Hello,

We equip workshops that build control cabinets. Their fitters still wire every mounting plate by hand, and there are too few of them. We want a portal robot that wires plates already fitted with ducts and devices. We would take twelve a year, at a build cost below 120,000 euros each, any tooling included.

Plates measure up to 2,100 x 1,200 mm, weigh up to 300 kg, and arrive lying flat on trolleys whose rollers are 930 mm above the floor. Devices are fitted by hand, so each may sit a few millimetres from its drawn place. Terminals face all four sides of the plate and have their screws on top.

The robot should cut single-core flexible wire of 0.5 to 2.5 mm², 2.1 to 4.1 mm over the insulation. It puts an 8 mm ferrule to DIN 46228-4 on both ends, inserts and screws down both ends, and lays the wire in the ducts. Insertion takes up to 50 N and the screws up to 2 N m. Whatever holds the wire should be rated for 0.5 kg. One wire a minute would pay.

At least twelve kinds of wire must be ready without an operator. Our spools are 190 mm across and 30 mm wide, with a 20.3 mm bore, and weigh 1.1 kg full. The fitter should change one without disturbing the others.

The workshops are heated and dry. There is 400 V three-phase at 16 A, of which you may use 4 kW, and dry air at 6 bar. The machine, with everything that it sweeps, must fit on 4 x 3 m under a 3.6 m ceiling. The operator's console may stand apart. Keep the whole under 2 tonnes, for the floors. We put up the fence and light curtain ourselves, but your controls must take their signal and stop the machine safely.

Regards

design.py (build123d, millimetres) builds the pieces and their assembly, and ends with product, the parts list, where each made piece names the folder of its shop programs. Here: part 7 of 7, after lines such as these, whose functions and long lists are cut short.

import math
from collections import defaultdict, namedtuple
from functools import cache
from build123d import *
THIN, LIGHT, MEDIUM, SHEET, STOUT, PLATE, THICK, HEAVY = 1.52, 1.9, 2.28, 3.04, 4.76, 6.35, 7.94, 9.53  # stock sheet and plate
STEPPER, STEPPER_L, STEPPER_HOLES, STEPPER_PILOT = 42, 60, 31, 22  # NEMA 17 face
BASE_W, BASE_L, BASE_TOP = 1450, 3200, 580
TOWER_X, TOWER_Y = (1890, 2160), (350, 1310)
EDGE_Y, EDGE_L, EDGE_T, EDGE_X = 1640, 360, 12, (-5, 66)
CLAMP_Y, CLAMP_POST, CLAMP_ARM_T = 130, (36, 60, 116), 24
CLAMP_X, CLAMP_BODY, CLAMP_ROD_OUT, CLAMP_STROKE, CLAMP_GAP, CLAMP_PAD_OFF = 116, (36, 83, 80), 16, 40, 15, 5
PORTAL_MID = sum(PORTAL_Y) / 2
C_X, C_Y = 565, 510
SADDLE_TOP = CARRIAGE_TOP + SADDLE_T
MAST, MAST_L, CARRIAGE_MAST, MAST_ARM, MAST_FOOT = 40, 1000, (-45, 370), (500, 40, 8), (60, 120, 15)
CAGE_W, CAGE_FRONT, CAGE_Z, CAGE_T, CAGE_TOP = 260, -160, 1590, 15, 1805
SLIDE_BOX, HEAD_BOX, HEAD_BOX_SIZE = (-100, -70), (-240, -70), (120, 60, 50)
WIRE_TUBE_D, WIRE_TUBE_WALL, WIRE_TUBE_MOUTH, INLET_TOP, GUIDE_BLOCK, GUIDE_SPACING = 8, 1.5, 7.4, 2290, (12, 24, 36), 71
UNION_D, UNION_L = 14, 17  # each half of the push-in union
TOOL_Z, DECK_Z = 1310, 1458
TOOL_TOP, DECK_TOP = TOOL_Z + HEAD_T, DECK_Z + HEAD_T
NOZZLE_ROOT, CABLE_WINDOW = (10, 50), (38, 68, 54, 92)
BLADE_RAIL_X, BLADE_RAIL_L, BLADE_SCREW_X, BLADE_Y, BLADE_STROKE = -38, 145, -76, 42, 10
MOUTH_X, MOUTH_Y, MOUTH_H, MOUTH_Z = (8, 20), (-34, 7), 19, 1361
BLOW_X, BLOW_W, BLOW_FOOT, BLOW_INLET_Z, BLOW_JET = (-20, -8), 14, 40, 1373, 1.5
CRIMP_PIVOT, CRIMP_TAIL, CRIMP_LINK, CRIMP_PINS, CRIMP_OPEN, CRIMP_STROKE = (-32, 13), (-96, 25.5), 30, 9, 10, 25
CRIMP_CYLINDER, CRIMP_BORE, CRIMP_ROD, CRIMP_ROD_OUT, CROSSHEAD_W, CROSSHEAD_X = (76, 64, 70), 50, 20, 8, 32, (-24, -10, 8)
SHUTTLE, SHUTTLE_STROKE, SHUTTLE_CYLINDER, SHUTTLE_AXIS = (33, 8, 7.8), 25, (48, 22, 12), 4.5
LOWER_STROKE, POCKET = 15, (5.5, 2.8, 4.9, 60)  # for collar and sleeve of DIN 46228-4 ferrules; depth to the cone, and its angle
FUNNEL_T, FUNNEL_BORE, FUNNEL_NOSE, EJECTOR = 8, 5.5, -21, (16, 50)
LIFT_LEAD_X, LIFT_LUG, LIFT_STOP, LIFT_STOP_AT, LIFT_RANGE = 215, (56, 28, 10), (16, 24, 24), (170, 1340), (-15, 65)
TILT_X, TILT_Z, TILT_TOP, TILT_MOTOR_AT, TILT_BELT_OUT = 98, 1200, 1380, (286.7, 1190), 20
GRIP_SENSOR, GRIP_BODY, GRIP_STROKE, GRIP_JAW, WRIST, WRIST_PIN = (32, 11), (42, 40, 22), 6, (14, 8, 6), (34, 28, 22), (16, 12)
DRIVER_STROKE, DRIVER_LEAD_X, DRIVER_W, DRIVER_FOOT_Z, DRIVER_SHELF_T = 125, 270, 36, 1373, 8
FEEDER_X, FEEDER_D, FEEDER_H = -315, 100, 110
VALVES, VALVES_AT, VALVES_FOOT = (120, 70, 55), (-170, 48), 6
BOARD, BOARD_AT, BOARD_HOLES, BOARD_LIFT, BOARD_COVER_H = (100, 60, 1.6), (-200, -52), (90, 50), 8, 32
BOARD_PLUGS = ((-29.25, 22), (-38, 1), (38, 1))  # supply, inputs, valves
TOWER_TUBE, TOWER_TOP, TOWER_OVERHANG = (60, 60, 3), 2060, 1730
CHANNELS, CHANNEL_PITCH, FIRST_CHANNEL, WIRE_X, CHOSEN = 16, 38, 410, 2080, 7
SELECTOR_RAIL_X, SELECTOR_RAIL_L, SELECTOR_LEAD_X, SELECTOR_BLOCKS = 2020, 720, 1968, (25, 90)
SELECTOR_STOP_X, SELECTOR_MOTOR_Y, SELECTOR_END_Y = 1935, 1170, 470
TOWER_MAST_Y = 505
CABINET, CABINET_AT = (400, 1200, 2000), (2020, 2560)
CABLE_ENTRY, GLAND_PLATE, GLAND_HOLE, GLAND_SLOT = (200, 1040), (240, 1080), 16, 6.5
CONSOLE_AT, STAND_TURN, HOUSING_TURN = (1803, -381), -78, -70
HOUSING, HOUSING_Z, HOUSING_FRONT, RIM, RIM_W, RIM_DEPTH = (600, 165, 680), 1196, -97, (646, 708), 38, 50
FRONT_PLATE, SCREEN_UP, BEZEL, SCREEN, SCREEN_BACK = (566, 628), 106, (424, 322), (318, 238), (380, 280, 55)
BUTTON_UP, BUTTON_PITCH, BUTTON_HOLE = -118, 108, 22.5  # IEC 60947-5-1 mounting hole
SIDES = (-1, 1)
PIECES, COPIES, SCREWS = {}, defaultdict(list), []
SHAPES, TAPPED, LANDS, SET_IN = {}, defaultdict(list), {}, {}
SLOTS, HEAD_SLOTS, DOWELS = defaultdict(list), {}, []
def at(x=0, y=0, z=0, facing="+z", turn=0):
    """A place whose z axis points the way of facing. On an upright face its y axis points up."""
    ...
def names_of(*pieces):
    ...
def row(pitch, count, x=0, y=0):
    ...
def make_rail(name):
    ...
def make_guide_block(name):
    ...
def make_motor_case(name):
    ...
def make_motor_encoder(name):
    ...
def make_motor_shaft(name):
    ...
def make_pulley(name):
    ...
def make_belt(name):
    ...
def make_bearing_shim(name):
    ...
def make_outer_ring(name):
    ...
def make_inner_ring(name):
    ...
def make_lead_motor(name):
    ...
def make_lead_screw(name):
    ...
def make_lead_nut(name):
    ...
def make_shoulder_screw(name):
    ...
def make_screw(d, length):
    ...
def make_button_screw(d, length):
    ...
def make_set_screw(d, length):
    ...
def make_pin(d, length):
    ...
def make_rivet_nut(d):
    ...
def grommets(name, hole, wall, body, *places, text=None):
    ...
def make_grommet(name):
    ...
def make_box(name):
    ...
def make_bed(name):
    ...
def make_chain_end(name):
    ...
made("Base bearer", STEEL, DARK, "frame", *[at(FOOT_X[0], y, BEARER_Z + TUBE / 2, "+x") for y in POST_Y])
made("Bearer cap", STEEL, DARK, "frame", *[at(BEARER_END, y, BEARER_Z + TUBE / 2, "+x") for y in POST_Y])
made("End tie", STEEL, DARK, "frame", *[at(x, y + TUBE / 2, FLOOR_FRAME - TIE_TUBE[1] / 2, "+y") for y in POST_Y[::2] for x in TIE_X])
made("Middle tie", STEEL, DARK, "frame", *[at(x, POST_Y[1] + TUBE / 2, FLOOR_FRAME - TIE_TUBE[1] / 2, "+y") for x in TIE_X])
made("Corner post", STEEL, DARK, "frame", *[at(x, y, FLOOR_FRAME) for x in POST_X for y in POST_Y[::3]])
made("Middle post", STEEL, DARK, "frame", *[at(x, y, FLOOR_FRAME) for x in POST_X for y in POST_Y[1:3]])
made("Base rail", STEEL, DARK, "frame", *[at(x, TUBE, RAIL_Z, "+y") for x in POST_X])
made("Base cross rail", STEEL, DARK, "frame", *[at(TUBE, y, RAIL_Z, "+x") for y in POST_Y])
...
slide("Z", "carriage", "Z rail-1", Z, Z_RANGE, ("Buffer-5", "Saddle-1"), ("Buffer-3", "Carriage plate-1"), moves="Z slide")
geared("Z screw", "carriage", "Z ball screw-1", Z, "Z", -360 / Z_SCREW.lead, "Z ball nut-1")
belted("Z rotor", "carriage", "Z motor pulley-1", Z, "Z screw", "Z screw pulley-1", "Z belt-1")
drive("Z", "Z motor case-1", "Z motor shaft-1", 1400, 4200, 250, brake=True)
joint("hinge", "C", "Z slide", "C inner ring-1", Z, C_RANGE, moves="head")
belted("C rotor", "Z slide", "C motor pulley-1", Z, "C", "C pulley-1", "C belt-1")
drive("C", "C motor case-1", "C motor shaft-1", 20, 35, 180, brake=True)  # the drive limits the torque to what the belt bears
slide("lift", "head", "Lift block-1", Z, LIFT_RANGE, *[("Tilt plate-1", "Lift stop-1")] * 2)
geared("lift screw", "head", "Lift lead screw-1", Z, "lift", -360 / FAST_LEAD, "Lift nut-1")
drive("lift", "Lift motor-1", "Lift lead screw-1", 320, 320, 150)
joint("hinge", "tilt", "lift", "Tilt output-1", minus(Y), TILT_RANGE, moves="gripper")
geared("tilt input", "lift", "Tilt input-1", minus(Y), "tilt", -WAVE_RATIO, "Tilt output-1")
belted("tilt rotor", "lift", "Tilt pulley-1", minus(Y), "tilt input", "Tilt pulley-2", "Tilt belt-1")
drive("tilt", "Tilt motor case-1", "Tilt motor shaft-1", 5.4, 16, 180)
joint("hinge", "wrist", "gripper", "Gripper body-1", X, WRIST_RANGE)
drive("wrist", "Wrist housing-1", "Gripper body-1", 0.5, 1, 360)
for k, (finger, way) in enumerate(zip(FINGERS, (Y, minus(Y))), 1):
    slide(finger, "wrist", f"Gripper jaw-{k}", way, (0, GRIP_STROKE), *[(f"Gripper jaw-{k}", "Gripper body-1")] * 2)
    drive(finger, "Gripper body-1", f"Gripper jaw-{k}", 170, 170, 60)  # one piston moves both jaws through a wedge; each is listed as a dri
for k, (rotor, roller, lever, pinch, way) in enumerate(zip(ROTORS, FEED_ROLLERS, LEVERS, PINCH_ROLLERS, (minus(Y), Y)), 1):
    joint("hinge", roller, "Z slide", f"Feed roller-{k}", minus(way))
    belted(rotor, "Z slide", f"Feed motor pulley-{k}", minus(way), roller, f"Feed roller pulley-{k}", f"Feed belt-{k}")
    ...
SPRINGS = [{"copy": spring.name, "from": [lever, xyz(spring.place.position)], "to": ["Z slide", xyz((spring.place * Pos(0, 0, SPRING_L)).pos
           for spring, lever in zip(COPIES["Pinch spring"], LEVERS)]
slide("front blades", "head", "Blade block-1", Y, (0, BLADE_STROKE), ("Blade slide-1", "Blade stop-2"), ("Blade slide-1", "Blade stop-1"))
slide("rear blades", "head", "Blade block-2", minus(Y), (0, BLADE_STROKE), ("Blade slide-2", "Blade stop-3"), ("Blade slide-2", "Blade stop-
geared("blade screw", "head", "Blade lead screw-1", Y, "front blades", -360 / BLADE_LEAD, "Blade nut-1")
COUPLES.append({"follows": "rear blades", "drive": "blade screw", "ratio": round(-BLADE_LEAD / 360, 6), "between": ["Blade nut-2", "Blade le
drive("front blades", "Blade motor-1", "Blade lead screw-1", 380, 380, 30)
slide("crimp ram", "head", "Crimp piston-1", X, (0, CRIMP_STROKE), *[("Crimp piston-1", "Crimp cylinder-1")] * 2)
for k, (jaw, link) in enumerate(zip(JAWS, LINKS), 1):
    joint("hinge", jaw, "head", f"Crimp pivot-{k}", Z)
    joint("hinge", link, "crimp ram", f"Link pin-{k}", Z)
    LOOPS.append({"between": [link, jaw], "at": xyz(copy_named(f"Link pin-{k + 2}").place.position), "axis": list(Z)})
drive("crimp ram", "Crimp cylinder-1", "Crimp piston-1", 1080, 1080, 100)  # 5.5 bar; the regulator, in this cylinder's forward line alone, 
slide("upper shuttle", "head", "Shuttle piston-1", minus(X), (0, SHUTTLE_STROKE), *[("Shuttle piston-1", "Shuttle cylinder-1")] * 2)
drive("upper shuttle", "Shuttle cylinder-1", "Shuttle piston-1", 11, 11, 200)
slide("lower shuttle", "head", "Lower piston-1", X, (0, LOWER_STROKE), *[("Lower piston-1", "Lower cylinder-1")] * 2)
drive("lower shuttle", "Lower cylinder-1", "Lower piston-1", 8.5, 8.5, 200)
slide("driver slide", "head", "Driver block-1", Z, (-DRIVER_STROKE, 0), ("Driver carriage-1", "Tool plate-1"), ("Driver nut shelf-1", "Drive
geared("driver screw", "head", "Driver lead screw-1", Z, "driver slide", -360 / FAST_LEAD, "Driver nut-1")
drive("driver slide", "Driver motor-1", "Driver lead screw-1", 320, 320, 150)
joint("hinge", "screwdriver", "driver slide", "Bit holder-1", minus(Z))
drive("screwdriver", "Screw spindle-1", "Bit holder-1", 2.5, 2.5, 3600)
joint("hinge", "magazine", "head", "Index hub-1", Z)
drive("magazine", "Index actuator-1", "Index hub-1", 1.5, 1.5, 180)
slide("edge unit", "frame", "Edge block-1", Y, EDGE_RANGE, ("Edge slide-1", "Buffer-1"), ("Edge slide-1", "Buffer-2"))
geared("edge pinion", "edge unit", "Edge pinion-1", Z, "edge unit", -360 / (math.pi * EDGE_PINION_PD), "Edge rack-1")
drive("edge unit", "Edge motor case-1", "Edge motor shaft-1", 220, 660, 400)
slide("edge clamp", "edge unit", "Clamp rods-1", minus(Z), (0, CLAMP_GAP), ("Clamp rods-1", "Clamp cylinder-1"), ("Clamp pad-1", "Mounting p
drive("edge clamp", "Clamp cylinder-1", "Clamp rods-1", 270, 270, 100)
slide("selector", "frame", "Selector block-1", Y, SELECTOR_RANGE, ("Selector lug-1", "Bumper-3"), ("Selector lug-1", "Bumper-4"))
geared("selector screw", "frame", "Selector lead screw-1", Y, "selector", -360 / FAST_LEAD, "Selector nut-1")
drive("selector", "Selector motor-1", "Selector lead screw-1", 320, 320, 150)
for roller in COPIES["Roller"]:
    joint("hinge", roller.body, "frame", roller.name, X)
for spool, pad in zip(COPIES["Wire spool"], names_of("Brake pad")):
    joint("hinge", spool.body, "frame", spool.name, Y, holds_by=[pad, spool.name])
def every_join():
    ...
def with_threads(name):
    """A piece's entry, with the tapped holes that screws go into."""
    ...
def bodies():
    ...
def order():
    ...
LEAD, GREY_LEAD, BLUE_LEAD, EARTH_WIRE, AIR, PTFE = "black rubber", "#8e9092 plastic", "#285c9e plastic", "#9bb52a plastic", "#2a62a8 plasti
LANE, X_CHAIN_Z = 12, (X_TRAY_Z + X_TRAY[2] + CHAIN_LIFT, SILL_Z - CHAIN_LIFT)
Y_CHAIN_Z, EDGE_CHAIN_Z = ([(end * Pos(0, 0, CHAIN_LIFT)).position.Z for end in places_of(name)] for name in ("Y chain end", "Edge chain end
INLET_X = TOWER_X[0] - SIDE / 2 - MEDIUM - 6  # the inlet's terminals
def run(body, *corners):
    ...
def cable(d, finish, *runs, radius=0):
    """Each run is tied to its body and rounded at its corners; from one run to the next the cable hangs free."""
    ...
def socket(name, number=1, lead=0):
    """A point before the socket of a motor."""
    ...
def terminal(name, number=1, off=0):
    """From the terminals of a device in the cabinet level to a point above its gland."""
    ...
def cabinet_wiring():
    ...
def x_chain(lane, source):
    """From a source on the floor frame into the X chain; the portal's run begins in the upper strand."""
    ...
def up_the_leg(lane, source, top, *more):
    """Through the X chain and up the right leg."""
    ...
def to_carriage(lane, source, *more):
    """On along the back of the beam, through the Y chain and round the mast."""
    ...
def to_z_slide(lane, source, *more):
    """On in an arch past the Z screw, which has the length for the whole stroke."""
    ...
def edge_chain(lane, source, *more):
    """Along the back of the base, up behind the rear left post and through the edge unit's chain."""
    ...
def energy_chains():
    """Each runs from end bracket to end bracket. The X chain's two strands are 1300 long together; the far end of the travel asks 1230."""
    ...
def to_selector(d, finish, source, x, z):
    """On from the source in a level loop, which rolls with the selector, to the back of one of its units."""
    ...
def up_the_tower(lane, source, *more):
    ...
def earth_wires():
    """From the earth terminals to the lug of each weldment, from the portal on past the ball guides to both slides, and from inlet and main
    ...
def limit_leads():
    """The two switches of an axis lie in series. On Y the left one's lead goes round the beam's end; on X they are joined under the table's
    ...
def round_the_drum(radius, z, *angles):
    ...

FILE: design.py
def cables():
    drives = [terminal("Servo drive", k) for k in range(1, 6)]
    small = [terminal("Small drive", k) for k in (1, 2)]
    strip, bus, mains = terminal("Terminal strip")[0], terminal("Terminal strip", off=-225)[0], terminal("Mains breaker")[0]
    screen = FASCIA * Pos(0, 0, SHEET - SCREEN_BACK[2])
    air = [(2022, 1244, 330), (1960, 1244, 330)]
    box_x, box_y, box_front = HEAD_BOX[0] + HEAD_BOX_SIZE[0] / 2, HEAD_BOX[1] + HEAD_BOX_SIZE[1] / 2, HEAD_BOX[1] - HEAD_BOX_SIZE[1] / 2
    roof, under = CAGE_TOP + CAGE_T + 22, TOOL_Z - 18
    plugs = [(BOARD_AT[0] + x, BOARD_AT[1] + y, TOOL_TOP + BOARD_LIFT + BOARD[2]) for x, y in BOARD_PLUGS]
    valve = [[(VALVES_AT[0] + x, VALVES_AT[1] + 10 * s, TOOL_TOP + VALVES[2]) for s in SIDES] for x, y in row(16, 6)]
    crimper = [(CRIMPER_X - back, 0, TOOL_Z - CRIMP_CYLINDER[1]) for back in (60, 12)]
    clamp_valve, shuttle_x, mouth_x = (VALVE_WALL_AT[0] - SHEET / 2 - VALVES[2], 465), SHUTTLER_X + 43, sum(MOUTH_X) / 2

    def along_the_head(lane, *more):
        """Out of the head's drive in two tiers, and round the back of the crimper."""
        x, y, z = HEAD_BOX[0] - 28 - 8 * (lane % 4), 60 + 8 * (lane % 4), under - 12 * (lane // 4)
        return run("head", (x, box_y, z), (x, y, z), *[(a, y if b is None else b, z if c is None else c) for a, b, c in more])

    def over_the_plate(lane, end, *more):
        """On up through the tool plate's window, and along it behind the screwdriver, clear of the lift."""
        x, z = CABLE_WINDOW[0] + 9 + 11 * (lane // 4), TOOL_TOP + 32 - 12 * (lane // 4)
        return along_the_head(lane, (x, None, None), (x, None, z), (end, None, z), *more)

    def to_wrist(z, *more):
        return run("head", (box_x, -46, z), (-160, -46, z), (-120, -26, z - 22), (-30, -45, z - 22), (-15, -85, z - 50)), run("gripper", *more)

    def from_valve(k, *more, port=0):
        (x, y, z), out = valve[k][port], 7 * (k + port)
        return run("head", (x, y, z), (x, y, z + 26 + 12 * port), (x, -112 - out, z + 70 - out), (x, -135 - out, under - 10), *more)

    def from_console(d, start, off, x, end):
        """Down the column, along the floor and up into the cabinet."""
        down, (_, y, z), behind = (CONSOLE_AT[0] + off, CONSOLE_AT[1]), end, (start * Pos(0, 0, -50)).position
        return cable(d, LEAD, run("frame", tuple(start.position), tuple(behind), (*down, HOUSING_Z + 70), (*down, 6), (x, 200, 6), (x, 1800, 6), (x, 1800, 205), (x, y, 205), (x, y, z), end), radius=32)

    every = []
    for lane, x in enumerate((BASE_W - 230, 230)):
        fixed, moving = x_chain(lane, drives[lane])
        every.append(cable(10, LEAD, fixed, run("portal", *moving, (moving[0][0], 1050, 705 + LANE * lane), (x, 1050, 705 + LANE * lane), (x, PORTAL_MID + 40, 705 + LANE * lane))))
    every += [
        cable(10, LEAD, *up_the_leg(6, drives[4], socket("Y motor")[2], socket("Y motor", lead=90), socket("Y motor"))),
        cable(10, LEAD, *to_carriage(2, drives[2], (-270, 254, Y_CHAIN_Z[1]), (-270, 15, Y_CHAIN_Z[1]), socket("Z motor", lead=45), socket("Z motor"))),
        cable(10, LEAD, *to_z_slide(3, drives[3], (-189, -180, 1850), socket("C motor", lead=50), socket("C motor"))),
        cable(10, BLUE_LEAD, *to_z_slide(4, terminal("Terminal strip", off=280), (-177, -55, roof), (SLIDE_BOX[0] - 40, -55, roof))),
        cable(10, AIR, *to_z_slide(5, air, (-165, -20, 1900), (-165, -60, 1532), (-105, -128, 1531)),
              run("head", *round_the_drum(120, 1528, -70, -35, 0, 45, 90, 130), (-165, 25, 1560), (-165, 5, 1470), (-200, 62, 1425), (-275, 62, 1425), (-275, 62, 1338), (VALVES_AT[0] - 49, 62, 1338))),
        cable(10, BLUE_LEAD, run("Z slide", (SLIDE_BOX[0] - 40, -85, roof), (-185, -85, roof), (-180, -75, 1545), (-105, -115, 1545)),
              run("head", *round_the_drum(135, 1540, -70, -35, 0, 45, 90, 125), (-153, -10, 1555), (-160, -10, 1430), (-215, -125, 1400), (-215, -140, under - 10), (-215, box_front, under - 10))),
        cable(8, AIR, run("head", valve[0][0], (*valve[0][0][:2], 1412), (-225, -60, 1412), (-205, -130, 1450), (-60, -185, 1478), (140, -185, 1485), (250, -120, 1560), (334, -55, 1545), (334, -55, 1438))),
        cable(8, AIR, run("head", (334, -73, 1438), (334, -73, 1525), (250, -135, 1545), (140, -197, 1473), (-60, -197, 1466), (-250, -160, 1400), (-260, -150, 1270), (-340, -130, 1255), (-340, -20, 1215), (crimper[0][0], 0, 1205), crimper[0]), radius=40),
        cable(6, LEAD, run("Z slide", (-85, -115, roof), (-85, -160, roof), (-103, -160, 1885), socket("Feed motor", 1, 26), socket("Feed motor", 1))),
        cable(6, BLUE_LEAD, run("Z slide", (-70, -115, roof + 10), (-70, -165, roof + 10), (150, -165, 1860), (165, -100, 1950), (150, -73, 2020), socket("Feed motor", 2, 45), socket("Feed motor", 2))),
        *[cable(5, LEAD, run("head", (x, box_front, under), (x, -125, under), (x, -125, z), (*plug[:2], z), plug)) for plug, x, z in zip(plugs, (-190, -200), (1392, 1380))],
        cable(5, LEAD, run("head", plugs[2], (*plugs[2][:2], 1380), (plugs[2][0], -8, 1380), (plugs[2][0], -8, 1338), (plugs[2][0], VALVES_AT[1] - VALVES[1] / 2, 1338))),
        cable(6, LEAD, run("head", (-243, box_front, under), (-243, -125, under), (-243, -125, 1370), (-274, -29, 1370))),
        cable(6, LEAD, along_the_head(3, (-76, None, None), (-76, 165, None), (-76, 165, 1352), (-76, 132, 1352))),
        cable(6, LEAD, along_the_head(2, (CABLE_WINDOW[0] + 9, None, None), (CABLE_WINDOW[0] + 9, None, 1390)), run("driver slide", (90, 0, 1450), (114, 0, 1450))),
        cable(5, LEAD, over_the_plate(0, 330, (330, -10, 1354), (330, -10, 1290), (240, 0, 1290), (190, 0, 1290))),
        cable(6, LEAD, over_the_plate(1, 355, (355, 0, 1545), (291, 0, 1545))),
        cable(5, LEAD, over_the_plate(4, 340), run("lift", socket("Tilt motor", lead=45), socket("Tilt motor"))),
        cable(5, LEAD, over_the_plate(5, 320, (320, -25, 1342), (320, -25, 1271), (LASER_X, -50, 1271), (LASER_X, -68, 1271))),
        cable(5, LEAD, over_the_plate(6, 335, (335, None, 1412), (335, -45, 1412))),
        cable(6, LEAD, over_the_plate(7, 326, (326, None, 1440), (326, LIFT_LEAD_Y, 1520), (LIFT_LEAD_X + STEPPER / 2, LIFT_LEAD_Y, 1520))),
        cable(4, LEAD, *to_wrist(1274, (107, -50, TILT_Z), (107, -WRIST[1] / 2, TILT_Z))),
        cable(3, LEAD, *to_wrist(1266, (104, -50, 1192), (104, -35, 1192), (90, -20, 1176), (90, 19, 1176), (90, 19, 1186))),
        cable(6, AIR, run("head", valve[0][1], (*valve[0][1][:2], 1405), (-210, 120, 1405), (-210, 120, 1215), (*crimper[1][:2], 1215), crimper[1])),
        cable(4, AIR, run("head", valve[1][0], (*valve[1][0][:2], 1398), (-244, 20, 1398), (-244, 20, 1360), (FEEDER_X + 45.8, 20, 1360))),
        cable(4, AIR, from_valve(2, (-190, -150, 1225), (-20, -150, 1240), (shuttle_x, -110, 1280), (shuttle_x, -45, 1303), (shuttle_x, -11, 1303))),
        cable(4, AIR, from_valve(3, (-230, -160, 1210), (-20, -160, 1230), (shuttle_x, -115, 1270), (shuttle_x, -45, 1292), (shuttle_x, -11, 1292))),
        cable(4, AIR, from_valve(3, (-240, -170, 1200), (-30, -170, 1222), (shuttle_x - 35, -115, 1275), (shuttle_x - 35, -45, 1292), (shuttle_x - 35, -11, 1292), port=1)),
        cable(4, AIR, from_valve(4, (-150, -160, 1200), (-20, -140, 1222), (10, -165, 1228)), run("gripper", (85, -45, TILT_Z + 5), (85, -WRIST[1] / 2, TILT_Z + 5))),
        cable(4, AIR, from_valve(4, (-130, -170, 1190), (-20, -160, 1208), (10, -185, 1214), port=1), run("gripper", (85, -45, TILT_Z - 5), (85, -WRIST[1] / 2, TILT_Z - 5))),
        cable(4, AIR, run("head", (CUP_INLET[0] + EJECTOR[0] / 2, CUP_INLET[1], 1360), (-82, CUP_INLET[1], 1360), (-82, -68, 1388), (-82, 0, 1380), (-50, 0, BLOW_INLET_Z), (BLOW_X[0], 0, BLOW_INLET_Z))),
        cable(4, AIR, run("head", valve[5][0], (*valve[5][0][:2], 1400), (CUP_INLET[0], -50, 1400), (CUP_INLET[0], -50, 1345), (CUP_INLET[0], CUP_INLET[1] + EJECTOR[0] / 2, 1345))),
        cable(8, "clear", run("head", (FEEDER_X + FEEDER_D / 2, 0, 1427), (-200, 0, 1427), (-40, 35, 1438), (25, 30, 1430), (SHUTTLE_STROKE, 0, 1380), (SHUTTLE_STROKE, 0, TOOL_TOP + 8)), radius=45),
        cable(8, "clear", run("head", (FEEDER_X + 48, 14, 1427), (-200, 40, 1440), (-120, 125, 1420), (-10, 140, 1380), (-LOWER_STROKE, 125, 1212), (-LOWER_STROKE, 0, 1212), (-LOWER_STROKE, 0, FUNNEL_Z - FUNNEL_T - 8)), radius=45),
        cable(8, "clear", run("head", (mouth_x, MOUTH_Y[0] + 12, MOUTH_Z), (mouth_x, -66, MOUTH_Z), (90, -68, MOUTH_Z), (90, -72, 1435), (*CUP_INLET, 1435), (*CUP_INLET, TOOL_TOP + EJECTOR[1] - 10))),
        cable(6, LEAD, *edge_chain(0, small[1], (-45, 1890, 1110), socket("Edge motor", lead=45)[:2] + (1110,), socket("Edge motor", lead=45), socket("Edge motor"))),
        *[cable(6, AIR, *edge_chain(lane, [(*clamp_valve, z), (1705 - 9 * lane, clamp_valve[1], z), (1705 - 9 * lane, 283, z), (1926 + 9 * lane, 283, z), (1926 + 9 * lane, 283, 280), (1978 + 9 * lane, 420, 280), (1978 + 9 * lane, 1400, 280), (2040 + 9 * lane, 1800, 260)],
                                    (-36, 1880, 1105 - 15 * lane), (60, 1865, 1105 - 15 * lane), (CLAMP_X, 1865, 1115 - 45 * lane), (CLAMP_X, EDGE_Y + CLAMP_Y + CLAMP_BODY[1] / 2, 1115 - 45 * lane)))
          for lane, z in ((1, SHELF_TOP + 80), (2, SHELF_TOP + 100))],
        cable(10, GREY_LEAD, up_the_tower(0, small[0], (1815, 1265, TOWER_TOP + 14), (1815, 1265, 1960), (SELECTOR_LEAD_X, 1272, 1900), (SELECTOR_LEAD_X, 1272, SELECTOR_LEAD_Z), (SELECTOR_LEAD_X, SELECTOR_MOTOR_Y + STEPPER_L, SELECTOR_LEAD_Z))),
        cable(10, GREY_LEAD, up_the_tower(1, terminal("Logic supply"), (1810, 1250, 2090), (1810, 1150, 1900), (1810, 1040, 1900))),
        cable(8, AIR, run("frame", (2100, 1219, 330), (2100, 1150, 330), (2000, 1000, 260), (1960, 290, 230), (1922, 295, 330), (1922, 295, 1756), (1766, 295, 1756), (1766, 456, 1756))),
        *[cable(8, AIR, run("frame", *link)) for link in (((1762, 606, 1736), (1762, 554, 1736)), ((1762, 625, 1791.4), (1762, 625, 1851.4)))],
        *[to_selector(4, AIR, [(clamp_valve[0], y, z), (1702, y, z), (1702, 750, z), (1900, 750, z)], 2066, end) for y, z, end in ((695, SHELF_TOP + 210, 1770), (679, SHELF_TOP + 230, 1797))],
        to_selector(6, GREY_LEAD, [(1868, 875, 1375), (1868, 835, 1375), (1838, 772, 1420), (1838, 764, 1638), (1676, 764, 1638), (1676, 750, 1830), (1890, 750, 1830)], 2092, 1768),
        cable(4, GREY_LEAD, run("selector", *[(x, SELECTOR_Y + 20, z) for x, z in ((2105, 1755), (2125, 1755), (2125, 1833), (2105, 1833))])),
        cable(6, GREY_LEAD, run("frame", (1880, 875, 1400), (1880, 830, 1400), (1848, 760, 1440), (1848, 750, 1650), (1688, 750, 1650), (1688, 732, 1756), (1762, 732, 1756), (1762, 704, 1756))),
        *[cable(6, GREY_LEAD, run("frame", *link)) for link in (((1762, 606, 1756), (1762, 554, 1756)), ((1762, 655, 1791.4), (1762, 655, 1851.4)))],
        cable(6, LEAD, run("frame", (2110, 340, 370), (2110, 340, 250), (2110, 1120, 250), (2110, 1120, 346), (2110, 1219, 346))),
        to_selector(6, LEAD, [(1850, 800, 1930), (1915, 800, 1930)], WIRE_X, 1958),
        cable(8, GREY_LEAD, run("frame", (2050, 340, 370), (2050, 340, 200), (2105, 1400, 175), (2105, strip[1], 175), (2105, strip[1], 750), strip)),
        cable(8, GREY_LEAD, run("frame", (1885, 1240, 1292), (1885, 1240, 800), (1940, 1230, 760), (1940, 1230, 190), (1960, bus[1], 190), (1960, *bus[1:]), bus)),
        cable(13, LEAD, run("frame", (1808, 480, 455), (1808, 480, 260), (1808, 250, 175), (1650, 250, 175), (1650, 600, 175), (1700, 1000, 20), (1700, 1500, 8)), radius=70),
        cable(10, GREY_LEAD, run("frame", (INLET_X, 478, 515), (1888, 478, 515), (1888, 478, 200), (1958, 1190, 200), (1958, 1190, 860), (1958, 1260, 860)), radius=32),
        cable(10, GREY_LEAD, run("frame", (2014, 1260, 860), (2014, 1190, 860), (2014, 1190, 185), (2025, mains[1], 185), (2025, *mains[1:]), mains)),
        from_console(10, screen, -4, 2040, terminal("Computer")[0]),
        from_console(7, BUTTONS[0] * Pos(0, 0, -45), 5.5, 2055, terminal("Safety controller")[0]),
        cable(4, LEAD, run("frame", *[tuple((BUTTONS[1] * Pos(x, 0, z)).position) for x, z in ((0, -45), (0, -75), (6 - BUTTON_PITCH, -75), (6 - BUTTON_PITCH, -45))])),
        cable(4, LEAD, run("frame", *[tuple((BUTTONS[2] * Pos(0, y, z)).position) for y, z in ((0, -45), (0, -85), (120, -85), (120, -SCREEN_BACK[2]))])),
        *cabinet_wiring(),
        *earth_wires(),
        *limit_leads(),
        *energy_chains(),
    ]
    tower_eye, eyes = (TOWER_X[0] + MAST_EYE, TOWER_MAST_Y), [(CARRIAGE_MAST[0] + s * MAST_EYE, CARRIAGE_MAST[1]) for s in SIDES]
    top = SADDLE_TOP + MAST_L
    return every + [cable(
        WIRE_TUBE_D, PTFE,
        run("selector", (WIRE_X, SELECTOR_Y, 1988.4), (WIRE_X, SELECTOR_Y, 2040)),
        run("frame", (1900, 640, 2110), (1780, 620, 2130), (1760, 600, 2330), (2040, 520, 2560), (*tower_eye, 2850), (*tower_eye, 3200), (2110, 730, 3200), (2090, 760, 2740), (1720, 800, 2500), (1480, 900, 2220)),
        run("carriage", (600, 560, 1780), (230, 500, 1800), (*eyes[1], 2300), (*eyes[1], top + 170), (*eyes[0], top + 170), (*eyes[0], 2600), (-320, 340, 2290), (-220, 230, 2390)),
        run("Z slide", (-110, 110, 2400), (0, 0, 2400), (0, 0, INLET_TOP + UNION_L + 1), (0, 0, INLET_TOP + 1)), radius=150)]


def floor_crossings(leads):
    """Where the cables rise straight through the cabinet's floor."""
    legs = [(a[1], b[1]) for lead in leads for a, b in zip(lead["through"], lead["through"][1:])]
    return [at(x, y, GLAND_Z + SHEET) for (x, y, z), end in legs if [x, y] == end[:2] and min(z, end[2]) < GLAND_Z < max(z, end[2])
            and abs(x - CABINET_AT[0]) < CABLE_ENTRY[0] / 2 and abs(y - CABINET_AT[1]) < CABLE_ENTRY[1] / 2]


CABLES = cables()
grommets("Cable gland", GLAND_HOLE, SHEET, "frame", *floor_crossings(CABLES), text="sealing cable gland with strain relief, for cables of 4 to 10")


def copies(name, shape):
    SHAPES[name] = shape
    return [copy.place * shape for copy in COPIES[name]]


if __name__ == "__main__":
    assembly = Compound(children=[
        *copies("Base bearer", make_base_bearer()),  # Base bearer
        *copies("Bearer cap", make_bearer_cap()),  # Bearer cap
        *copies("End tie", make_end_tie()),  # End tie
        *copies("Middle tie", make_middle_tie()),  # Middle tie
        *copies("Corner post", make_corner_post()),  # Corner post
        *copies("Middle post", make_middle_post()),  # Middle post
        *copies("Base rail", make_base_rail()),  # Base rail
        *copies("Base cross rail", make_base_cross_rail()),  # Base cross rail
        *copies("Guide pad", make_guide_pad()),  # Guide pad
        *copies("X bed", make_bed("X bed")),  # X bed
        *copies("Plinth", make_plinth()),  # Plinth
        *copies("Foot boss", make_foot_boss()),  # Foot boss
        *copies("Levelling foot", make_levelling_foot()),  # Levelling foot
        *copies("Foot nut", make_foot_nut()),  # Foot nut
        *copies("X rail", make_rail("X rail")),  # X rail
        *copies("X rack", make_x_rack()),  # X rack
        *copies("X chain tray", make_x_chain_tray()),  # X chain tray
        *copies("Table foot", make_table_foot()),  # Table foot
        *copies("Table post", make_table_post()),  # Table post
        *copies("Post cap", make_post_cap()),  # Post cap
        *copies("Left table rail", make_left_table_rail()),  # Left table rail
        *copies("Right table rail", make_right_table_rail()),  # Right table rail
        *copies("Table cross rail", make_table_cross_rail()),  # Table cross rail
        *copies("Buffer post", make_buffer_post()),  # Buffer post
        *copies("X buffer", make_x_buffer()),  # X buffer
        *copies("Side channel", make_side_channel()),  # Side channel
        *copies("Roller axle", make_roller_axle()),  # Roller axle
        *copies("Roller", make_roller()),  # Roller
        *copies("Plate stop", make_plate_stop()),  # Plate stop
        *copies("End stop", make_end_stop()),  # End stop
        *copies("End bumper", make_bumper()),  # End bumper
        *copies("Edge rail", make_rail("Edge rail")),  # Edge rail
        *copies("Edge rack", make_edge_rack()),  # Edge rack
        *copies("Edge chain tray", make_edge_chain_tray()),  # Edge chain tray
        *copies("End plate", make_end_plate()),  # End plate
        *copies("Buffer", make_buffer()),  # Buffer
        *copies("Edge block", make_guide_block("Edge block")),  # Edge block
        *copies("Edge slide", make_edge_slide()),  # Edge slide
        *copies("Edge wall", make_edge_wall()),  # Edge wall
        *copies("Edge motor case", make_motor_case("Edge motor")),  # Edge motor case
        *copies("Edge motor encoder", make_motor_encoder("Edge motor")),  # Edge motor encoder
        *copies("Edge motor shaft", make_motor_shaft("Edge motor")),  # Edge motor shaft
        *copies("Edge pinion", make_edge_pinion()),  # Edge pinion
        *copies("Clamp post", make_clamp_post()),  # Clamp post
        *copies("Clamp arm", make_clamp_arm()),  # Clamp arm
        *copies("Clamp cylinder", make_clamp_cylinder()),  # Clamp cylinder
        *copies("Clamp rods", make_clamp_rods()),  # Clamp rods
        *copies("Clamp pad", make_clamp_pad()),  # Clamp pad
        *copies("Chain angle", make_chain_angle()),  # Chain angle
        *copies("Edge chain end", make_chain_end("Edge chain end")),  # Edge chain end
        *copies("Portal shoe", make_portal_shoe()),  # Portal shoe
        *copies("X block", make_guide_block("X block")),  # X block
        *copies("Shoe bed", make_bed("Shoe bed")),  # Shoe bed
        *copies("Portal tie", make_portal_tie()),  # Portal tie
        *copies("Portal sill", make_portal_sill()),  # Portal sill
        *copies("Portal leg", make_portal_leg()),  # Portal leg
        *copies("Foot gusset", make_foot_gusset()),  # Foot gusset
        *copies("Side gusset", make_side_gusset()),  # Side gusset
        *copies("Front gusset", make_front_gusset()),  # Front gusset
        *copies("Portal lintel", make_portal_lintel()),  # Portal lintel
        *copies("Portal arm", make_portal_arm()),  # Portal arm
        *copies("Arm cap", make_arm_cap()),  # Arm cap
        *copies("Beam", make_beam()),  # Beam
        *copies("Beam cap", make_beam_cap()),  # Beam cap
        *copies("Beam pad", make_beam_pad()),  # Beam pad
        *copies("X gearmotor", make_x_gearmotor()),  # X gearmotor
        *copies("X gearmotor shaft", make_x_gearmotor_shaft()),  # X gearmotor shaft
        *copies("X pinion", make_x_pinion()),  # X pinion
        *copies("X chain end", make_chain_end("X chain end")),  # X chain end
        *copies("Y bed", make_bed("Y bed")),  # Y bed
        *copies("Y rail", make_rail("Y rail")),  # Y rail
        *copies("Pedestal", make_pedestal()),  # Pedestal
        *copies("Pedestal foot", make_pedestal_foot()),  # Pedestal foot
        *copies("Pedestal bed", make_bed("Pedestal bed")),  # Pedestal bed
        *copies("Y bearing outer", make_outer_ring("Y bearing")),  # Y bearing outer
        *copies("Y bearing inner", make_inner_ring("Y bearing")),  # Y bearing inner
        *copies("Y bearing shim", make_bearing_shim("Y bearing shim")),  # Y bearing shim
        *copies("Y end bearing outer", make_outer_ring("Y end bearing")),  # Y end bearing outer
        *copies("Y end bearing inner", make_inner_ring("Y end bearing")),  # Y end bearing inner
        *copies("Y ball screw", make_y_ball_screw()),  # Y ball screw
        *copies("Y locknut", make_y_locknut()),  # Y locknut
        *copies("Y motor plate", make_y_motor_plate()),  # Y motor plate
        *copies("Pedestal cover", make_pedestal_cover()),  # Pedestal cover
        *copies("Y motor case", make_motor_case("Y motor")),  # Y motor case
        *copies("Y motor encoder", make_motor_encoder("Y motor")),  # Y motor encoder
        *copies("Y motor shaft", make_motor_shaft("Y motor")),  # Y motor shaft
        *copies("Y motor pulley", make_pulley("Y motor pulley")),  # Y motor pulley
        *copies("Y screw pulley", make_pulley("Y screw pulley")),  # Y screw pulley
        *copies("Y belt", make_belt("Y belt")),  # Y belt
        *copies("Y belt guard", make_y_belt_guard()),  # Y belt guard
        *copies("Stop block", make_stop_block()),  # Stop block
        *copies("Bumper", make_bumper()),  # Bumper
        *copies("Limit switch", make_limit_switch()),  # Limit switch
        *copies("Y chain tray", make_y_chain_tray()),  # Y chain tray
        *copies("Carriage plate", make_carriage_plate()),  # Carriage plate
        *copies("Y block", make_guide_block("Y block")),  # Y block
        *copies("Z block", make_guide_block("Z block")),  # Z block
        *copies("Saddle", make_saddle()),  # Saddle
        *copies("Nut housing", make_nut_housing()),  # Nut housing
        *copies("Y ball nut", make_y_ball_nut()),  # Y ball nut
        *copies("Mast", make_mast()),  # Mast
        *copies("Mast arm", make_mast_arm()),  # Mast arm
        *copies("Chain arm", make_chain_arm()),  # Chain arm
        *copies("Y chain end", make_chain_end("Y chain end")),  # Y chain end
        *copies("Z drive block", make_z_drive_block()),  # Z drive block
        *copies("Z bearing outer", make_outer_ring("Z bearing")),  # Z bearing outer
        *copies("Z bearing inner", make_inner_ring("Z bearing")),  # Z bearing inner
        *copies("Z bearing shim", make_bearing_shim("Z bearing shim")),  # Z bearing shim
        *copies("Z bearing cap", make_z_bearing_cap()),  # Z bearing cap
        *copies("Z ball screw", make_z_ball_screw()),  # Z ball screw
        *copies("Z locknut", make_z_locknut()),  # Z locknut
        *copies("Z motor case", make_motor_case("Z motor")),  # Z motor case
        *copies("Z motor encoder", make_motor_encoder("Z motor")),  # Z motor encoder
        *copies("Z motor shaft", make_motor_shaft("Z motor")),  # Z motor shaft
        *copies("Z motor pulley", make_pulley("Z motor pulley")),  # Z motor pulley
        *copies("Z screw pulley", make_pulley("Z screw pulley")),  # Z screw pulley

        *copies("Pulley washer", make_pulley_washer()),  # Pulley washer
        *copies("Z belt", make_belt("Z belt")),  # Z belt
        *copies("Z belt guard", make_z_belt_guard()),  # Z belt guard
        *copies("Z plate", make_z_plate()),  # Z plate
        *copies("Z rail", make_rail("Z rail")),  # Z rail
        *copies("Z stop", make_z_stop()),  # Z stop
        *copies("Z nut arm", make_z_nut_arm()),  # Z nut arm
        *copies("Z ball nut", make_z_ball_nut()),  # Z ball nut
        *copies("Cage floor", make_cage_floor()),  # Cage floor
        *copies("Cage cheek", make_cage_cheek()),  # Cage cheek
        *copies("Cage roof", make_cage_roof()),  # Cage roof
        *copies("C motor shelf", make_c_motor_shelf()),  # C motor shelf
        *copies("Cage apron", make_cage_apron()),  # Cage apron
        *copies("Feed drive", make_box("Feed drive")),  # Feed drive
        *copies("C outer ring", make_c_outer_ring()),  # C outer ring
        *copies("C inner ring", make_c_inner_ring()),  # C inner ring
        *copies("C shaft", make_c_shaft()),  # C shaft
        *copies("C pulley", make_pulley("C pulley")),  # C pulley
        *copies("C stop pin", make_pin(8, 30)),  # C stop pin
        *copies("C motor case", make_motor_case("C motor")),  # C motor case
        *copies("C motor encoder", make_motor_encoder("C motor")),  # C motor encoder
        *copies("C motor shaft", make_motor_shaft("C motor")),  # C motor shaft
        *copies("C motor pulley", make_pulley("C motor pulley")),  # C motor pulley
        *copies("C belt", make_belt("C belt")),  # C belt
        *copies("Feed plate", make_feed_plate()),  # Feed plate
        *copies("Feed motor case", make_motor_case("Feed motor")),  # Feed motor case
        *copies("Feed motor encoder", make_motor_encoder("Feed motor")),  # Feed motor encoder
        *copies("Feed motor shaft", make_motor_shaft("Feed motor")),  # Feed motor shaft
        *copies("Feed motor pulley", make_pulley("Feed motor pulley")),  # Feed motor pulley
        *copies("Feed bearing outer", make_feed_bearing_outer()),  # Feed bearing outer
        *copies("Feed bearing inner", make_feed_bearing_inner()),  # Feed bearing inner
        *copies("Feed roller", make_feed_roller()),  # Feed roller
        *copies("Roller tyre", make_roller_tyre()),  # Roller tyre
        *copies("Feed roller pulley", make_pulley("Feed roller pulley")),  # Feed roller pulley
        *copies("Feed belt", make_belt("Feed belt")),  # Feed belt
        *copies("Feed belt guard", make_feed_belt_guard()),  # Feed belt guard
        *copies("Pinch lever", make_pinch_lever()),  # Pinch lever
        *copies("Lever pivot", make_shoulder_screw("Lever pivot")),  # Lever pivot
        *copies("Pinch roller hub", make_pinch_roller_hub()),  # Pinch roller hub
        *copies("Pinch roller", make_pinch_roller()),  # Pinch roller
        *copies("Pinch spring", make_pinch_spring()),  # Pinch spring
        *copies("Spring seat", make_spring_seat()),  # Spring seat
        *copies("Tube block", make_tube_block()),  # Tube block
        *copies("Inlet tube", make_inlet_tube()),  # Inlet tube
        *copies("Hose union", make_hose_union()),  # Hose union
        *copies("Middle tube", make_middle_tube()),  # Middle tube
        *copies("Guide tube", make_guide_tube()),  # Guide tube
        *copies("Tool plate", make_tool_plate()),  # Tool plate
        *copies("Head deck", make_head_deck()),  # Head deck
        *copies("Side truss", make_side_truss()),  # Side truss
        *copies("End truss", make_end_truss()),  # End truss
        *copies("Centre plate", make_centre_plate()),  # Centre plate
        *copies("A frame", make_a_frame()),  # A frame
        *copies("Laser sensor", make_laser_sensor()),  # Laser sensor
        *copies("Drum post", make_drum_post()),  # Drum post
        *copies("Drum floor", make_drum_floor()),  # Drum floor
        *copies("Drum wall", make_drum_wall()),  # Drum wall
        *copies("Drum grommet", make_grommet("Drum grommet")),  # Drum grommet
        *copies("Air regulator", make_air_regulator()),  # Air regulator
        *copies("Ferrule feeder", make_ferrule_feeder()),  # Ferrule feeder
        *copies("Valve terminal", make_valve_terminal()),  # Valve terminal
        *copies("Board spacer", make_board_spacer()),  # Board spacer
        *copies("Valve board", make_valve_board()),  # Valve board
        *copies("Board cover", make_board_cover()),  # Board cover
        *copies("Scrap cup", make_scrap_cup()),  # Scrap cup
        *copies("Head drive", make_box("Head drive")),  # Head drive
        *copies("Ejector", make_ejector()),  # Ejector
        *copies("Nozzle arm", make_nozzle_arm()),  # Nozzle arm
        *copies("Nozzle", make_nozzle()),  # Nozzle
        *copies("Blade rail", make_rail("Blade rail")),  # Blade rail
        *copies("Blade block", make_guide_block("Blade block")),  # Blade block
        *copies("Blade slide", make_blade_slide()),  # Blade slide
        *copies("Blade shim", make_blade_shim()),  # Blade shim
        *copies("Stripping blade", make_stripping_blade()),  # Stripping blade
        *copies("Blade spacer", make_blade_spacer()),  # Blade spacer
        *copies("Cutting blade", make_cutting_blade()),  # Cutting blade
        *copies("Suction mouth", make_suction_mouth()),  # Suction mouth
        *copies("Blade bolt", make_shoulder_screw("Blade bolt")),  # Blade bolt
        *copies("Blow post", make_blow_post()),  # Blow post
        *copies("Blade motor", make_lead_motor("Blade")),  # Blade motor
        *copies("Blade lead screw", make_lead_screw("Blade")),  # Blade lead screw
        *copies("Lead motor mount", make_lead_motor_mount()),  # Lead motor mount
        *copies("Blade nut", make_lead_nut("Blade nut")),  # Blade nut
        *copies("Blade stop", make_blade_stop()),  # Blade stop
        *copies("Pivot block", make_pivot_block()),  # Pivot block
        *copies("Crimp lever", make_crimp_lever()),  # Crimp lever
        *copies("Mirrored lever", make_mirrored_lever()),  # Mirrored lever
        *copies("Crimp pivot", make_shoulder_screw("Crimp pivot")),  # Crimp pivot
        *copies("Pivot strap", make_pivot_strap()),  # Pivot strap
        *copies("Die packer", make_die_packer()),  # Die packer
        *copies("Die shim", make_die_shim()),  # Die shim
        *copies("Die leaf", make_die_leaf()),  # Die leaf
        *copies("Toggle link", make_toggle_link()),  # Toggle link
        *copies("Link pin", make_shoulder_screw("Link pin")),  # Link pin
        *copies("Crosshead", make_crosshead()),  # Crosshead
        *copies("Crimp cylinder", make_crimp_cylinder()),  # Crimp cylinder
        *copies("Crimp piston", make_crimp_piston()),  # Crimp piston
        *copies("Ferrule shuttle", make_ferrule_shuttle()),  # Ferrule shuttle
        *copies("Shuttle cylinder", make_shuttle_cylinder("Shuttle cylinder", SHUTTLE_STROKE)),  # Shuttle cylinder
        *copies("Shuttle piston", make_shuttle_piston()),  # Shuttle piston
        *copies("Lower shuttle", make_lower_shuttle()),  # Lower shuttle
        *copies("Lower cylinder", make_shuttle_cylinder("Lower cylinder", LOWER_STROKE)),  # Lower cylinder
        *copies("Lower piston", make_shuttle_piston()),  # Lower piston
        *copies("Funnel tongs", make_funnel_tongs()),  # Funnel tongs
        *copies("Funnel plate", make_funnel_plate()),  # Funnel plate
        *copies("Hose fitting", make_hose_fitting()),  # Hose fitting
        *copies("Lift wall", make_lift_wall()),  # Lift wall
        *copies("Lift rail", make_rail("Lift rail")),  # Lift rail
        *copies("Lift block", make_guide_block("Lift block")),  # Lift block
        *copies("Lift stop", make_lift_stop()),  # Lift stop
        *copies("Lift lug", make_lift_lug()),  # Lift lug
        *copies("Lift nut", make_lead_nut("Lift nut")),  # Lift nut
        *copies("Lift motor", make_lead_motor("Lift")),  # Lift motor
        *copies("Lift lead screw", make_lead_screw("Lift")),  # Lift lead screw
        *copies("Tilt plate", make_tilt_plate()),  # Tilt plate
        *copies("Tilt reducer", make_tilt_reducer()),  # Tilt reducer
        *copies("Tilt output", make_tilt_output()),  # Tilt output
        *copies("Tilt input", make_tilt_input()),  # Tilt input
        *copies("Tilt motor case", make_motor_case("Tilt motor")),  # Tilt motor case
        *copies("Tilt motor encoder", make_motor_encoder("Tilt motor")),  # Tilt motor encoder
        *copies("Tilt motor shaft", make_motor_shaft("Tilt motor")),  # Tilt motor shaft
        *copies("Tilt pulley", make_pulley("Tilt pulley")),  # Tilt pulley
        *copies("Tilt belt", make_belt("Tilt belt")),  # Tilt belt
        *copies("Tilt belt guard", make_tilt_belt_guard()),  # Tilt belt guard
        *copies("Gripper arm", make_gripper_arm()),  # Gripper arm
        *copies("Force sensor", make_force_sensor()),  # Force sensor
        *copies("Wrist housing", make_wrist_housing()),  # Wrist housing
        *copies("Gripper body", make_gripper_body()),  # Gripper body
        *copies("Gripper jaw", make_gripper_jaw()),  # Gripper jaw
        *copies("Finger", make_finger()),  # Finger
        *copies("Driver wall", make_driver_wall()),  # Driver wall
        *copies("Driver rail", make_rail("Driver rail")),  # Driver rail
        *copies("Driver block", make_guide_block("Driver block")),  # Driver block
        *copies("Driver carriage", make_driver_carriage()),  # Driver carriage
        *copies("Driver foot", make_driver_foot()),  # Driver foot
        *copies("Screw spindle", make_screw_spindle()),  # Screw spindle
        *copies("Bit holder", make_bit_holder()),  # Bit holder
        *copies("Driver nut shelf", make_driver_nut_shelf()),  # Driver nut shelf
        *copies("Driver nut", make_lead_nut("Driver nut")),  # Driver nut
        *copies("Driver motor shelf", make_driver_motor_shelf()),  # Driver motor shelf
        *copies("Driver motor", make_lead_motor("Driver")),  # Driver motor
        *copies("Driver lead screw", make_lead_screw("Driver")),  # Driver lead screw
        *copies("Index actuator", make_index_actuator()),  # Index actuator
        *copies("Index hub", make_index_hub()),  # Index hub
        *copies("Magazine disc", make_magazine_disc()),  # Magazine disc
        *copies("Bit", make_bit()),  # Bit
        *copies("Bit magnet", make_bit_magnet()),  # Bit magnet
        *copies("Tower foot", make_tower_foot()),  # Tower foot
        *copies("Tower post", make_tower_post()),  # Tower post
        *copies("Tower rung", make_tower_rung()),  # Tower rung
        *copies("Tower rail", make_tower_rail()),  # Tower rail
        *copies("Tower side rail", make_tower_side_rail()),  # Tower side rail
        *copies("Mast rail", make_mast_rail()),  # Mast rail
        *copies("Tower head", make_tower_head()),  # Tower head
        *copies("Tower stub", make_tower_stub()),  # Tower stub
        *copies("Tower hanger", make_tower_hanger()),  # Tower hanger
        *copies("Tower cap", make_tower_cap()),  # Tower cap
        *copies("Tube rack", make_tube_rack()),  # Tube rack
        *copies("Wire tube", make_wire_tube()),  # Wire tube
        *copies("Spool plate", make_spool_plate()),  # Spool plate
        *copies("Spool beam", make_spool_beam()),  # Spool beam
        *copies("Spool cradle", make_spool_cradle()),  # Spool cradle
        *copies("Brake pad", make_brake_pad()),  # Brake pad
        *copies("Spool axle", make_spool_axle()),  # Spool axle
        *copies("Wire spool", make_wire_spool()),  # Wire spool
        *copies("Side panel", make_side_panel()),  # Side panel
        *copies("Spool guard", make_spool_guard()),  # Spool guard
        *copies("Rear panel", make_rear_panel()),  # Rear panel
        *copies("Junction box", make_box("Junction box")),  # Junction box
        *copies("Terminal box", make_box("Terminal box")),  # Terminal box
        *copies("Switch box", make_box("Switch box")),  # Switch box
        *copies("Switch handle", make_switch_handle()),  # Switch handle
        *copies("Air service unit", make_air_service_unit()),  # Air service unit
        *copies("Air valve knob", make_air_valve_knob()),  # Air valve knob
        *copies("Supply plug", make_supply_plug()),  # Supply plug
        *copies("Inlet grommet", make_grommet("Inlet grommet")),  # Inlet grommet
        *copies("Tower shelf", make_tower_shelf()),  # Tower shelf
        *copies("Wire holder", make_wire_holder()),  # Wire holder
        *copies("Selector rail", make_rail("Selector rail")),  # Selector rail
        *copies("Selector block", make_guide_block("Selector block")),  # Selector block
        *copies("Selector base", make_selector_base()),  # Selector base
        *copies("Selector wall", make_selector_wall()),  # Selector wall
        *copies("Wire picker", make_box("Wire picker")),  # Wire picker
        *copies("Wire cutter", make_box("Wire cutter")),  # Wire cutter
        *copies("Measuring wheel", make_box("Measuring wheel")),  # Measuring wheel
        *copies("Straightener", make_box("Straightener")),  # Straightener
        *copies("Print head", make_box("Print head")),  # Print head
        *copies("Selector lug", make_selector_lug()),  # Selector lug
        *copies("Selector nut", make_lead_nut("Selector nut")),  # Selector nut
        *copies("Selector motor", make_lead_motor("Selector")),  # Selector motor
        *copies("Selector lead screw", make_lead_screw("Selector")),  # Selector lead screw
        *copies("Screw steady", make_screw_steady()),  # Screw steady
        *copies("Printer", make_printer()),  # Printer
        *copies("Valve wall", make_valve_wall()),  # Valve wall
        *copies("Mast foot", make_mast_foot()),  # Mast foot
        *copies("Post tie", make_cable_tie("Post tie")),  # Post tie
        *copies("Roof tie", make_cable_tie("Roof tie")),  # Roof tie
        *copies("Cabinet", make_cabinet()),  # Cabinet
        *copies("Cabinet door", make_cabinet_door()),  # Cabinet door
        *copies("Lifting eye", make_lifting_eye()),  # Lifting eye
        *copies("Gland plate", make_gland_plate()),  # Gland plate
        *copies("Cable gland", make_grommet("Cable gland")),  # Cable gland
        *copies("Drive panel", make_drive_panel()),  # Drive panel
        *copies("Servo drive", make_device("Servo drive")),  # Servo drive
        *copies("Small drive", make_device("Small drive")),  # Small drive
        *copies("Computer", make_device("Computer")),  # Computer
        *copies("Safety controller", make_device("Safety controller")),  # Safety controller
        *copies("Logic supply", make_device("Logic supply")),  # Logic supply
        *copies("Motor supply", make_device("Motor supply")),  # Motor supply
        *copies("Contactor", make_device("Contactor")),  # Contactor
        *copies("Mains breaker", make_device("Mains breaker")),  # Mains breaker
        *copies("Brake resistor", make_device("Brake resistor")),  # Brake resistor
        *copies("Terminal strip", make_device("Terminal strip")),  # Terminal strip
        *copies("Earth lug", make_earth_lug()),  # Earth lug
        *copies("Stand beam", make_stand_beam()),  # Stand beam
        *copies("Stand cap", make_stand_cap()),  # Stand cap
        *copies("Beam grommet", make_grommet("Beam grommet")),  # Beam grommet
        *copies("Stand arch", make_stand_arch()),  # Stand arch
        *copies("Stand foot", make_stand_foot()),  # Stand foot
        *copies("Column", make_column()),  # Column
        *copies("Column plate", make_column_plate()),  # Column plate
        *copies("Neck grommet", make_grommet("Neck grommet")),  # Neck grommet
        *copies("Console neck", make_console_neck()),  # Console neck
        *copies("Column cap", make_column_cap()),  # Column cap
        *copies("Console coupling", make_console_coupling()),  # Console coupling
        *copies("Console housing", make_console_housing()),  # Console housing
        *copies("Front plate", make_front_plate()),  # Front plate
        *copies("Screen bezel", make_screen_bezel()),  # Screen bezel
        *copies("Screen", make_screen()),  # Screen
        *copies("Stop button", make_stop_button()),  # Stop button
        *copies("Stop mushroom", make_stop_mushroom()),  # Stop mushroom
        *copies("Reset button", make_reset_button()),  # Reset button
        *copies("Start button", make_start_button()),  # Start button
        *copies("Button nut", make_button_nut()),  # Button nut
        *copies("Mounting plate", make_mounting_plate()),  # Mounting plate
        *copies("Cross duct", make_cross_duct()),  # Cross duct
        *copies("Side duct", make_side_duct()),  # Side duct
        *copies("Terminal row", make_terminal_row()),  # Terminal row
        *copies("Contactor row", make_contactor_row()),  # Contactor row
        *copies("Button screw M4x10", make_button_screw(4, 10)),  # Button screw M4x10
        *copies("Button screw M5x16", make_button_screw(5, 16)),  # Button screw M5x16
        *copies("Dowel 4x20", make_pin(4, 20)),  # Dowel 4x20
        *copies("Rivet nut M4", make_rivet_nut(4)),  # Rivet nut M4
        *copies("Rivet nut M5", make_rivet_nut(5)),  # Rivet nut M5
        *copies("Rivet nut M6", make_rivet_nut(6)),  # Rivet nut M6
        *copies("Rivet nut M8", make_rivet_nut(8)),  # Rivet nut M8
        *copies("Screw M3x5", make_screw(3, 5)),  # Screw M3x5
        *copies("Screw M3x8", make_screw(3, 8)),  # Screw M3x8
        *copies("Screw M3x10", make_screw(3, 10)),  # Screw M3x10
        *copies("Screw M3x12", make_screw(3, 12)),  # Screw M3x12
        *copies("Screw M3x16", make_screw(3, 16)),  # Screw M3x16
        *copies("Screw M3x35", make_screw(3, 35)),  # Screw M3x35
        *copies("Screw M4x8", make_screw(4, 8)),  # Screw M4x8
        *copies("Screw M4x10", make_screw(4, 10)),  # Screw M4x10
        *copies("Screw M4x12", make_screw(4, 12)),  # Screw M4x12
        *copies("Screw M4x16", make_screw(4, 16)),  # Screw M4x16
        *copies("Screw M4x20", make_screw(4, 20)),  # Screw M4x20
        *copies("Screw M4x25", make_screw(4, 25)),  # Screw M4x25
        *copies("Screw M4x30", make_screw(4, 30)),  # Screw M4x30
        *copies("Screw M4x40", make_screw(4, 40)),  # Screw M4x40
        *copies("Screw M4x45", make_screw(4, 45)),  # Screw M4x45
        *copies("Screw M5x12", make_screw(5, 12)),  # Screw M5x12
        *copies("Screw M5x16", make_screw(5, 16)),  # Screw M5x16
        *copies("Screw M5x18", make_screw(5, 18)),  # Screw M5x18
        *copies("Screw M5x20", make_screw(5, 20)),  # Screw M5x20
        *copies("Screw M5x25", make_screw(5, 25)),  # Screw M5x25
        *copies("Screw M5x35", make_screw(5, 35)),  # Screw M5x35
        *copies("Screw M5x50", make_screw(5, 50)),  # Screw M5x50
        *copies("Screw M6x10", make_screw(6, 10)),  # Screw M6x10
        *copies("Screw M6x16", make_screw(6, 16)),  # Screw M6x16
        *copies("Screw M6x18", make_screw(6, 18)),  # Screw M6x18
        *copies("Screw M6x20", make_screw(6, 20)),  # Screw M6x20
        *copies("Screw M6x22", make_screw(6, 22)),  # Screw M6x22
        *copies("Screw M6x25", make_screw(6, 25)),  # Screw M6x25
        *copies("Screw M6x30", make_screw(6, 30)),  # Screw M6x30
        *copies("Screw M6x70", make_screw(6, 70)),  # Screw M6x70
        *copies("Screw M8x16", make_screw(8, 16)),  # Screw M8x16
        *copies("Screw M8x20", make_screw(8, 20)),  # Screw M8x20
        *copies("Screw M8x30", make_screw(8, 30)),  # Screw M8x30
        *copies("Set screw M3x4", make_set_screw(3, 4)),  # Set screw M3x4
        *copies("Set screw M4x4", make_set_screw(4, 4)),  # Set screw M4x4
        *copies("Set screw M4x6", make_set_screw(4, 6)),  # Set screw M4x6
        *copies("Set screw M5x6", make_set_screw(5, 6)),  # Set screw M5x6
        *copies("Set screw M8x16", make_set_screw(8, 16)),  # Set screw M8x16
    ])
    product = {
        "name": "Averex wiring centre",
        "yearly": 12,

        "pieces": {name: with_threads(name) for name in PIECES},
        "bodies": bodies(),
        "joins": every_join(),
        "joints": JOINTS,
        "stops": STOPS,
        "loops": LOOPS,
        "couples": COUPLES,
        "springs": SPRINGS,
        "drives": DRIVES,
        "tolerances": {"together": [list(pair) for pair in dict.fromkeys((dowel.held, dowel.into) for dowel in DOWELS)]},
        "tools": [{"on": "Finger-1", "at": [C_X, C_Y, TILT_Z], "payload_kg": 0.5}],
        "carries": [{"on": names_of("Roller")[1:10], "newtons": 3000}],
        # Supply rails. 400 V 16 A: inlet, main switch, mains breaker. 230 V: through the two safety contactors to the five servo drives, which are spread over the three phases.
        # 48 V 20 A: motor supply, behind the same contactors. 24 V 20 A: logic supply, for computer, safety controller, console, valves, sensors and brakes. Air: 5.5 bar from the service unit.
        # Servo drives 1 to 5: right X, left X, Z, C and Y motor, each by one cable with power, earth, encoder and, on Z and C, the brake from the drive's brake output.
        # Each earth core bonds its motor's case; an earth wire of its own bonds each slide. The cores of a cable aren't drawn
        # One lead runs from drive to drive with fieldbus and both safe stop channels, and on to the terminal strip. The servo drives hang on different phases, so their DC links are never joined:
        # each brakes into its own resistor, and the Z drive, which lowers the slide, into the large one.
        # The tool cable takes 48 V, 24 V, fieldbus and safe stop from the strip to the feed drive (two feed motors) and on to the head drive (lift, tilt, wrist, blade, driver, index and spindle motors, with their encoders).
        # The head drive's inputs and outputs: laser scanner, force sensor, regulator, ferrule feeder, and the valve board for crimper, blow-feed, two shuttles, gripper, and ejector with blow post.
        # The head's valves always get the full 5.5 bar; the regulator lies between the crimper's valve and its cylinder.
        # Small drives 1 and 2: selector motor by the tower's cable, edge motor by the edge chain. Junction box and terminal box: dump valve, printer, picker and measuring wheel (one lead, looped to the selector), and the tower's valves,
        # of which three work edge clamp, picker and cutter, and the rest are spare. The console's two cables: touch panel and start button to the computer; both channels of the stop button, and the reset button, to the safety controller.
        # The stop button, or a limit switch of X or Y, starts a stop of category 1: every drive brakes on a ramp (the portal at 6 m/s2, which takes 2100 N, in 35 mm).
        # After 0.3 s the safety controller takes the torque off, drops both contactors and the brakes, and vents the air; the edge clamp's check valve keeps the plate held.
        # The robot has no guard of its own: it must stand behind a fence or light curtain, which goes to the same controller. At work the console stands outside that guard, clear of the head's sweep.
        "cables": CABLES,
        "order": order(),
        "show": [
            {"move": {"X": 300, "Y": 200, "C": 90, "selector": 150, "lift": LIFT_RANGE[1], "upper shuttle": SHUTTLE_STROKE, "upper feed roller": 360, "lower feed roller": 360}, "seconds": 0.8},
            {"move": {"crimp ram": CRIMP_STROKE}, "seconds": 0.3},
            {"move": {"crimp ram": 0, "upper shuttle": 0, **dict.fromkeys(FINGERS, GRIP_STROKE)}, "seconds": 0.3},
            {"move": {"lift": 0, "X": 100}, "seconds": 0.5},
            {"move": {"tilt": 90, "X": -65, "Y": -100, "C": 0}, "seconds": 0.7},
            {"move": {"Z": -85, "driver slide": -DRIVER_STROKE, "screwdriver": 720}, "seconds": 0.9},
            {"move": {"Z": 30, "driver slide": 0, **dict.fromkeys(FINGERS, 0)}, "seconds": 0.9},
            {"move": {"X": 700, "Y": 330, "C": 90, "tilt": 0, "upper feed roller": 2160, "lower feed roller": 2160}, "seconds": 1.2},
            {"move": {"X": 1000, "lift": LIFT_RANGE[1], "front blades": BLADE_STROKE, **dict.fromkeys(FINGERS, GRIP_STROKE)}, "seconds": 0.5},
            {"move": {"X": 1315, "C": 180, "lift": LIFT_RANGE[0], "front blades": 0, "lower shuttle": LOWER_STROKE}, "seconds": 0.6},
            {"move": {"lift": 0, "crimp ram": CRIMP_STROKE}, "seconds": 0.3},
            {"move": {"crimp ram": 0, "lower shuttle": 0, "wrist": 180, "tilt": 90}, "seconds": 0.6},
            {"move": {"Z": -85, "driver slide": -DRIVER_STROKE, "screwdriver": 1440}, "seconds": 0.9},
        ],
        "spec": {"grams": 1600000, "volts": 400, "watts": 4000, "loads": [{"on": "Finger-1", "newtons": 50, "way": [0, 0, 1], "at": [C_X, C_Y, TILT_Z]}]},
    }
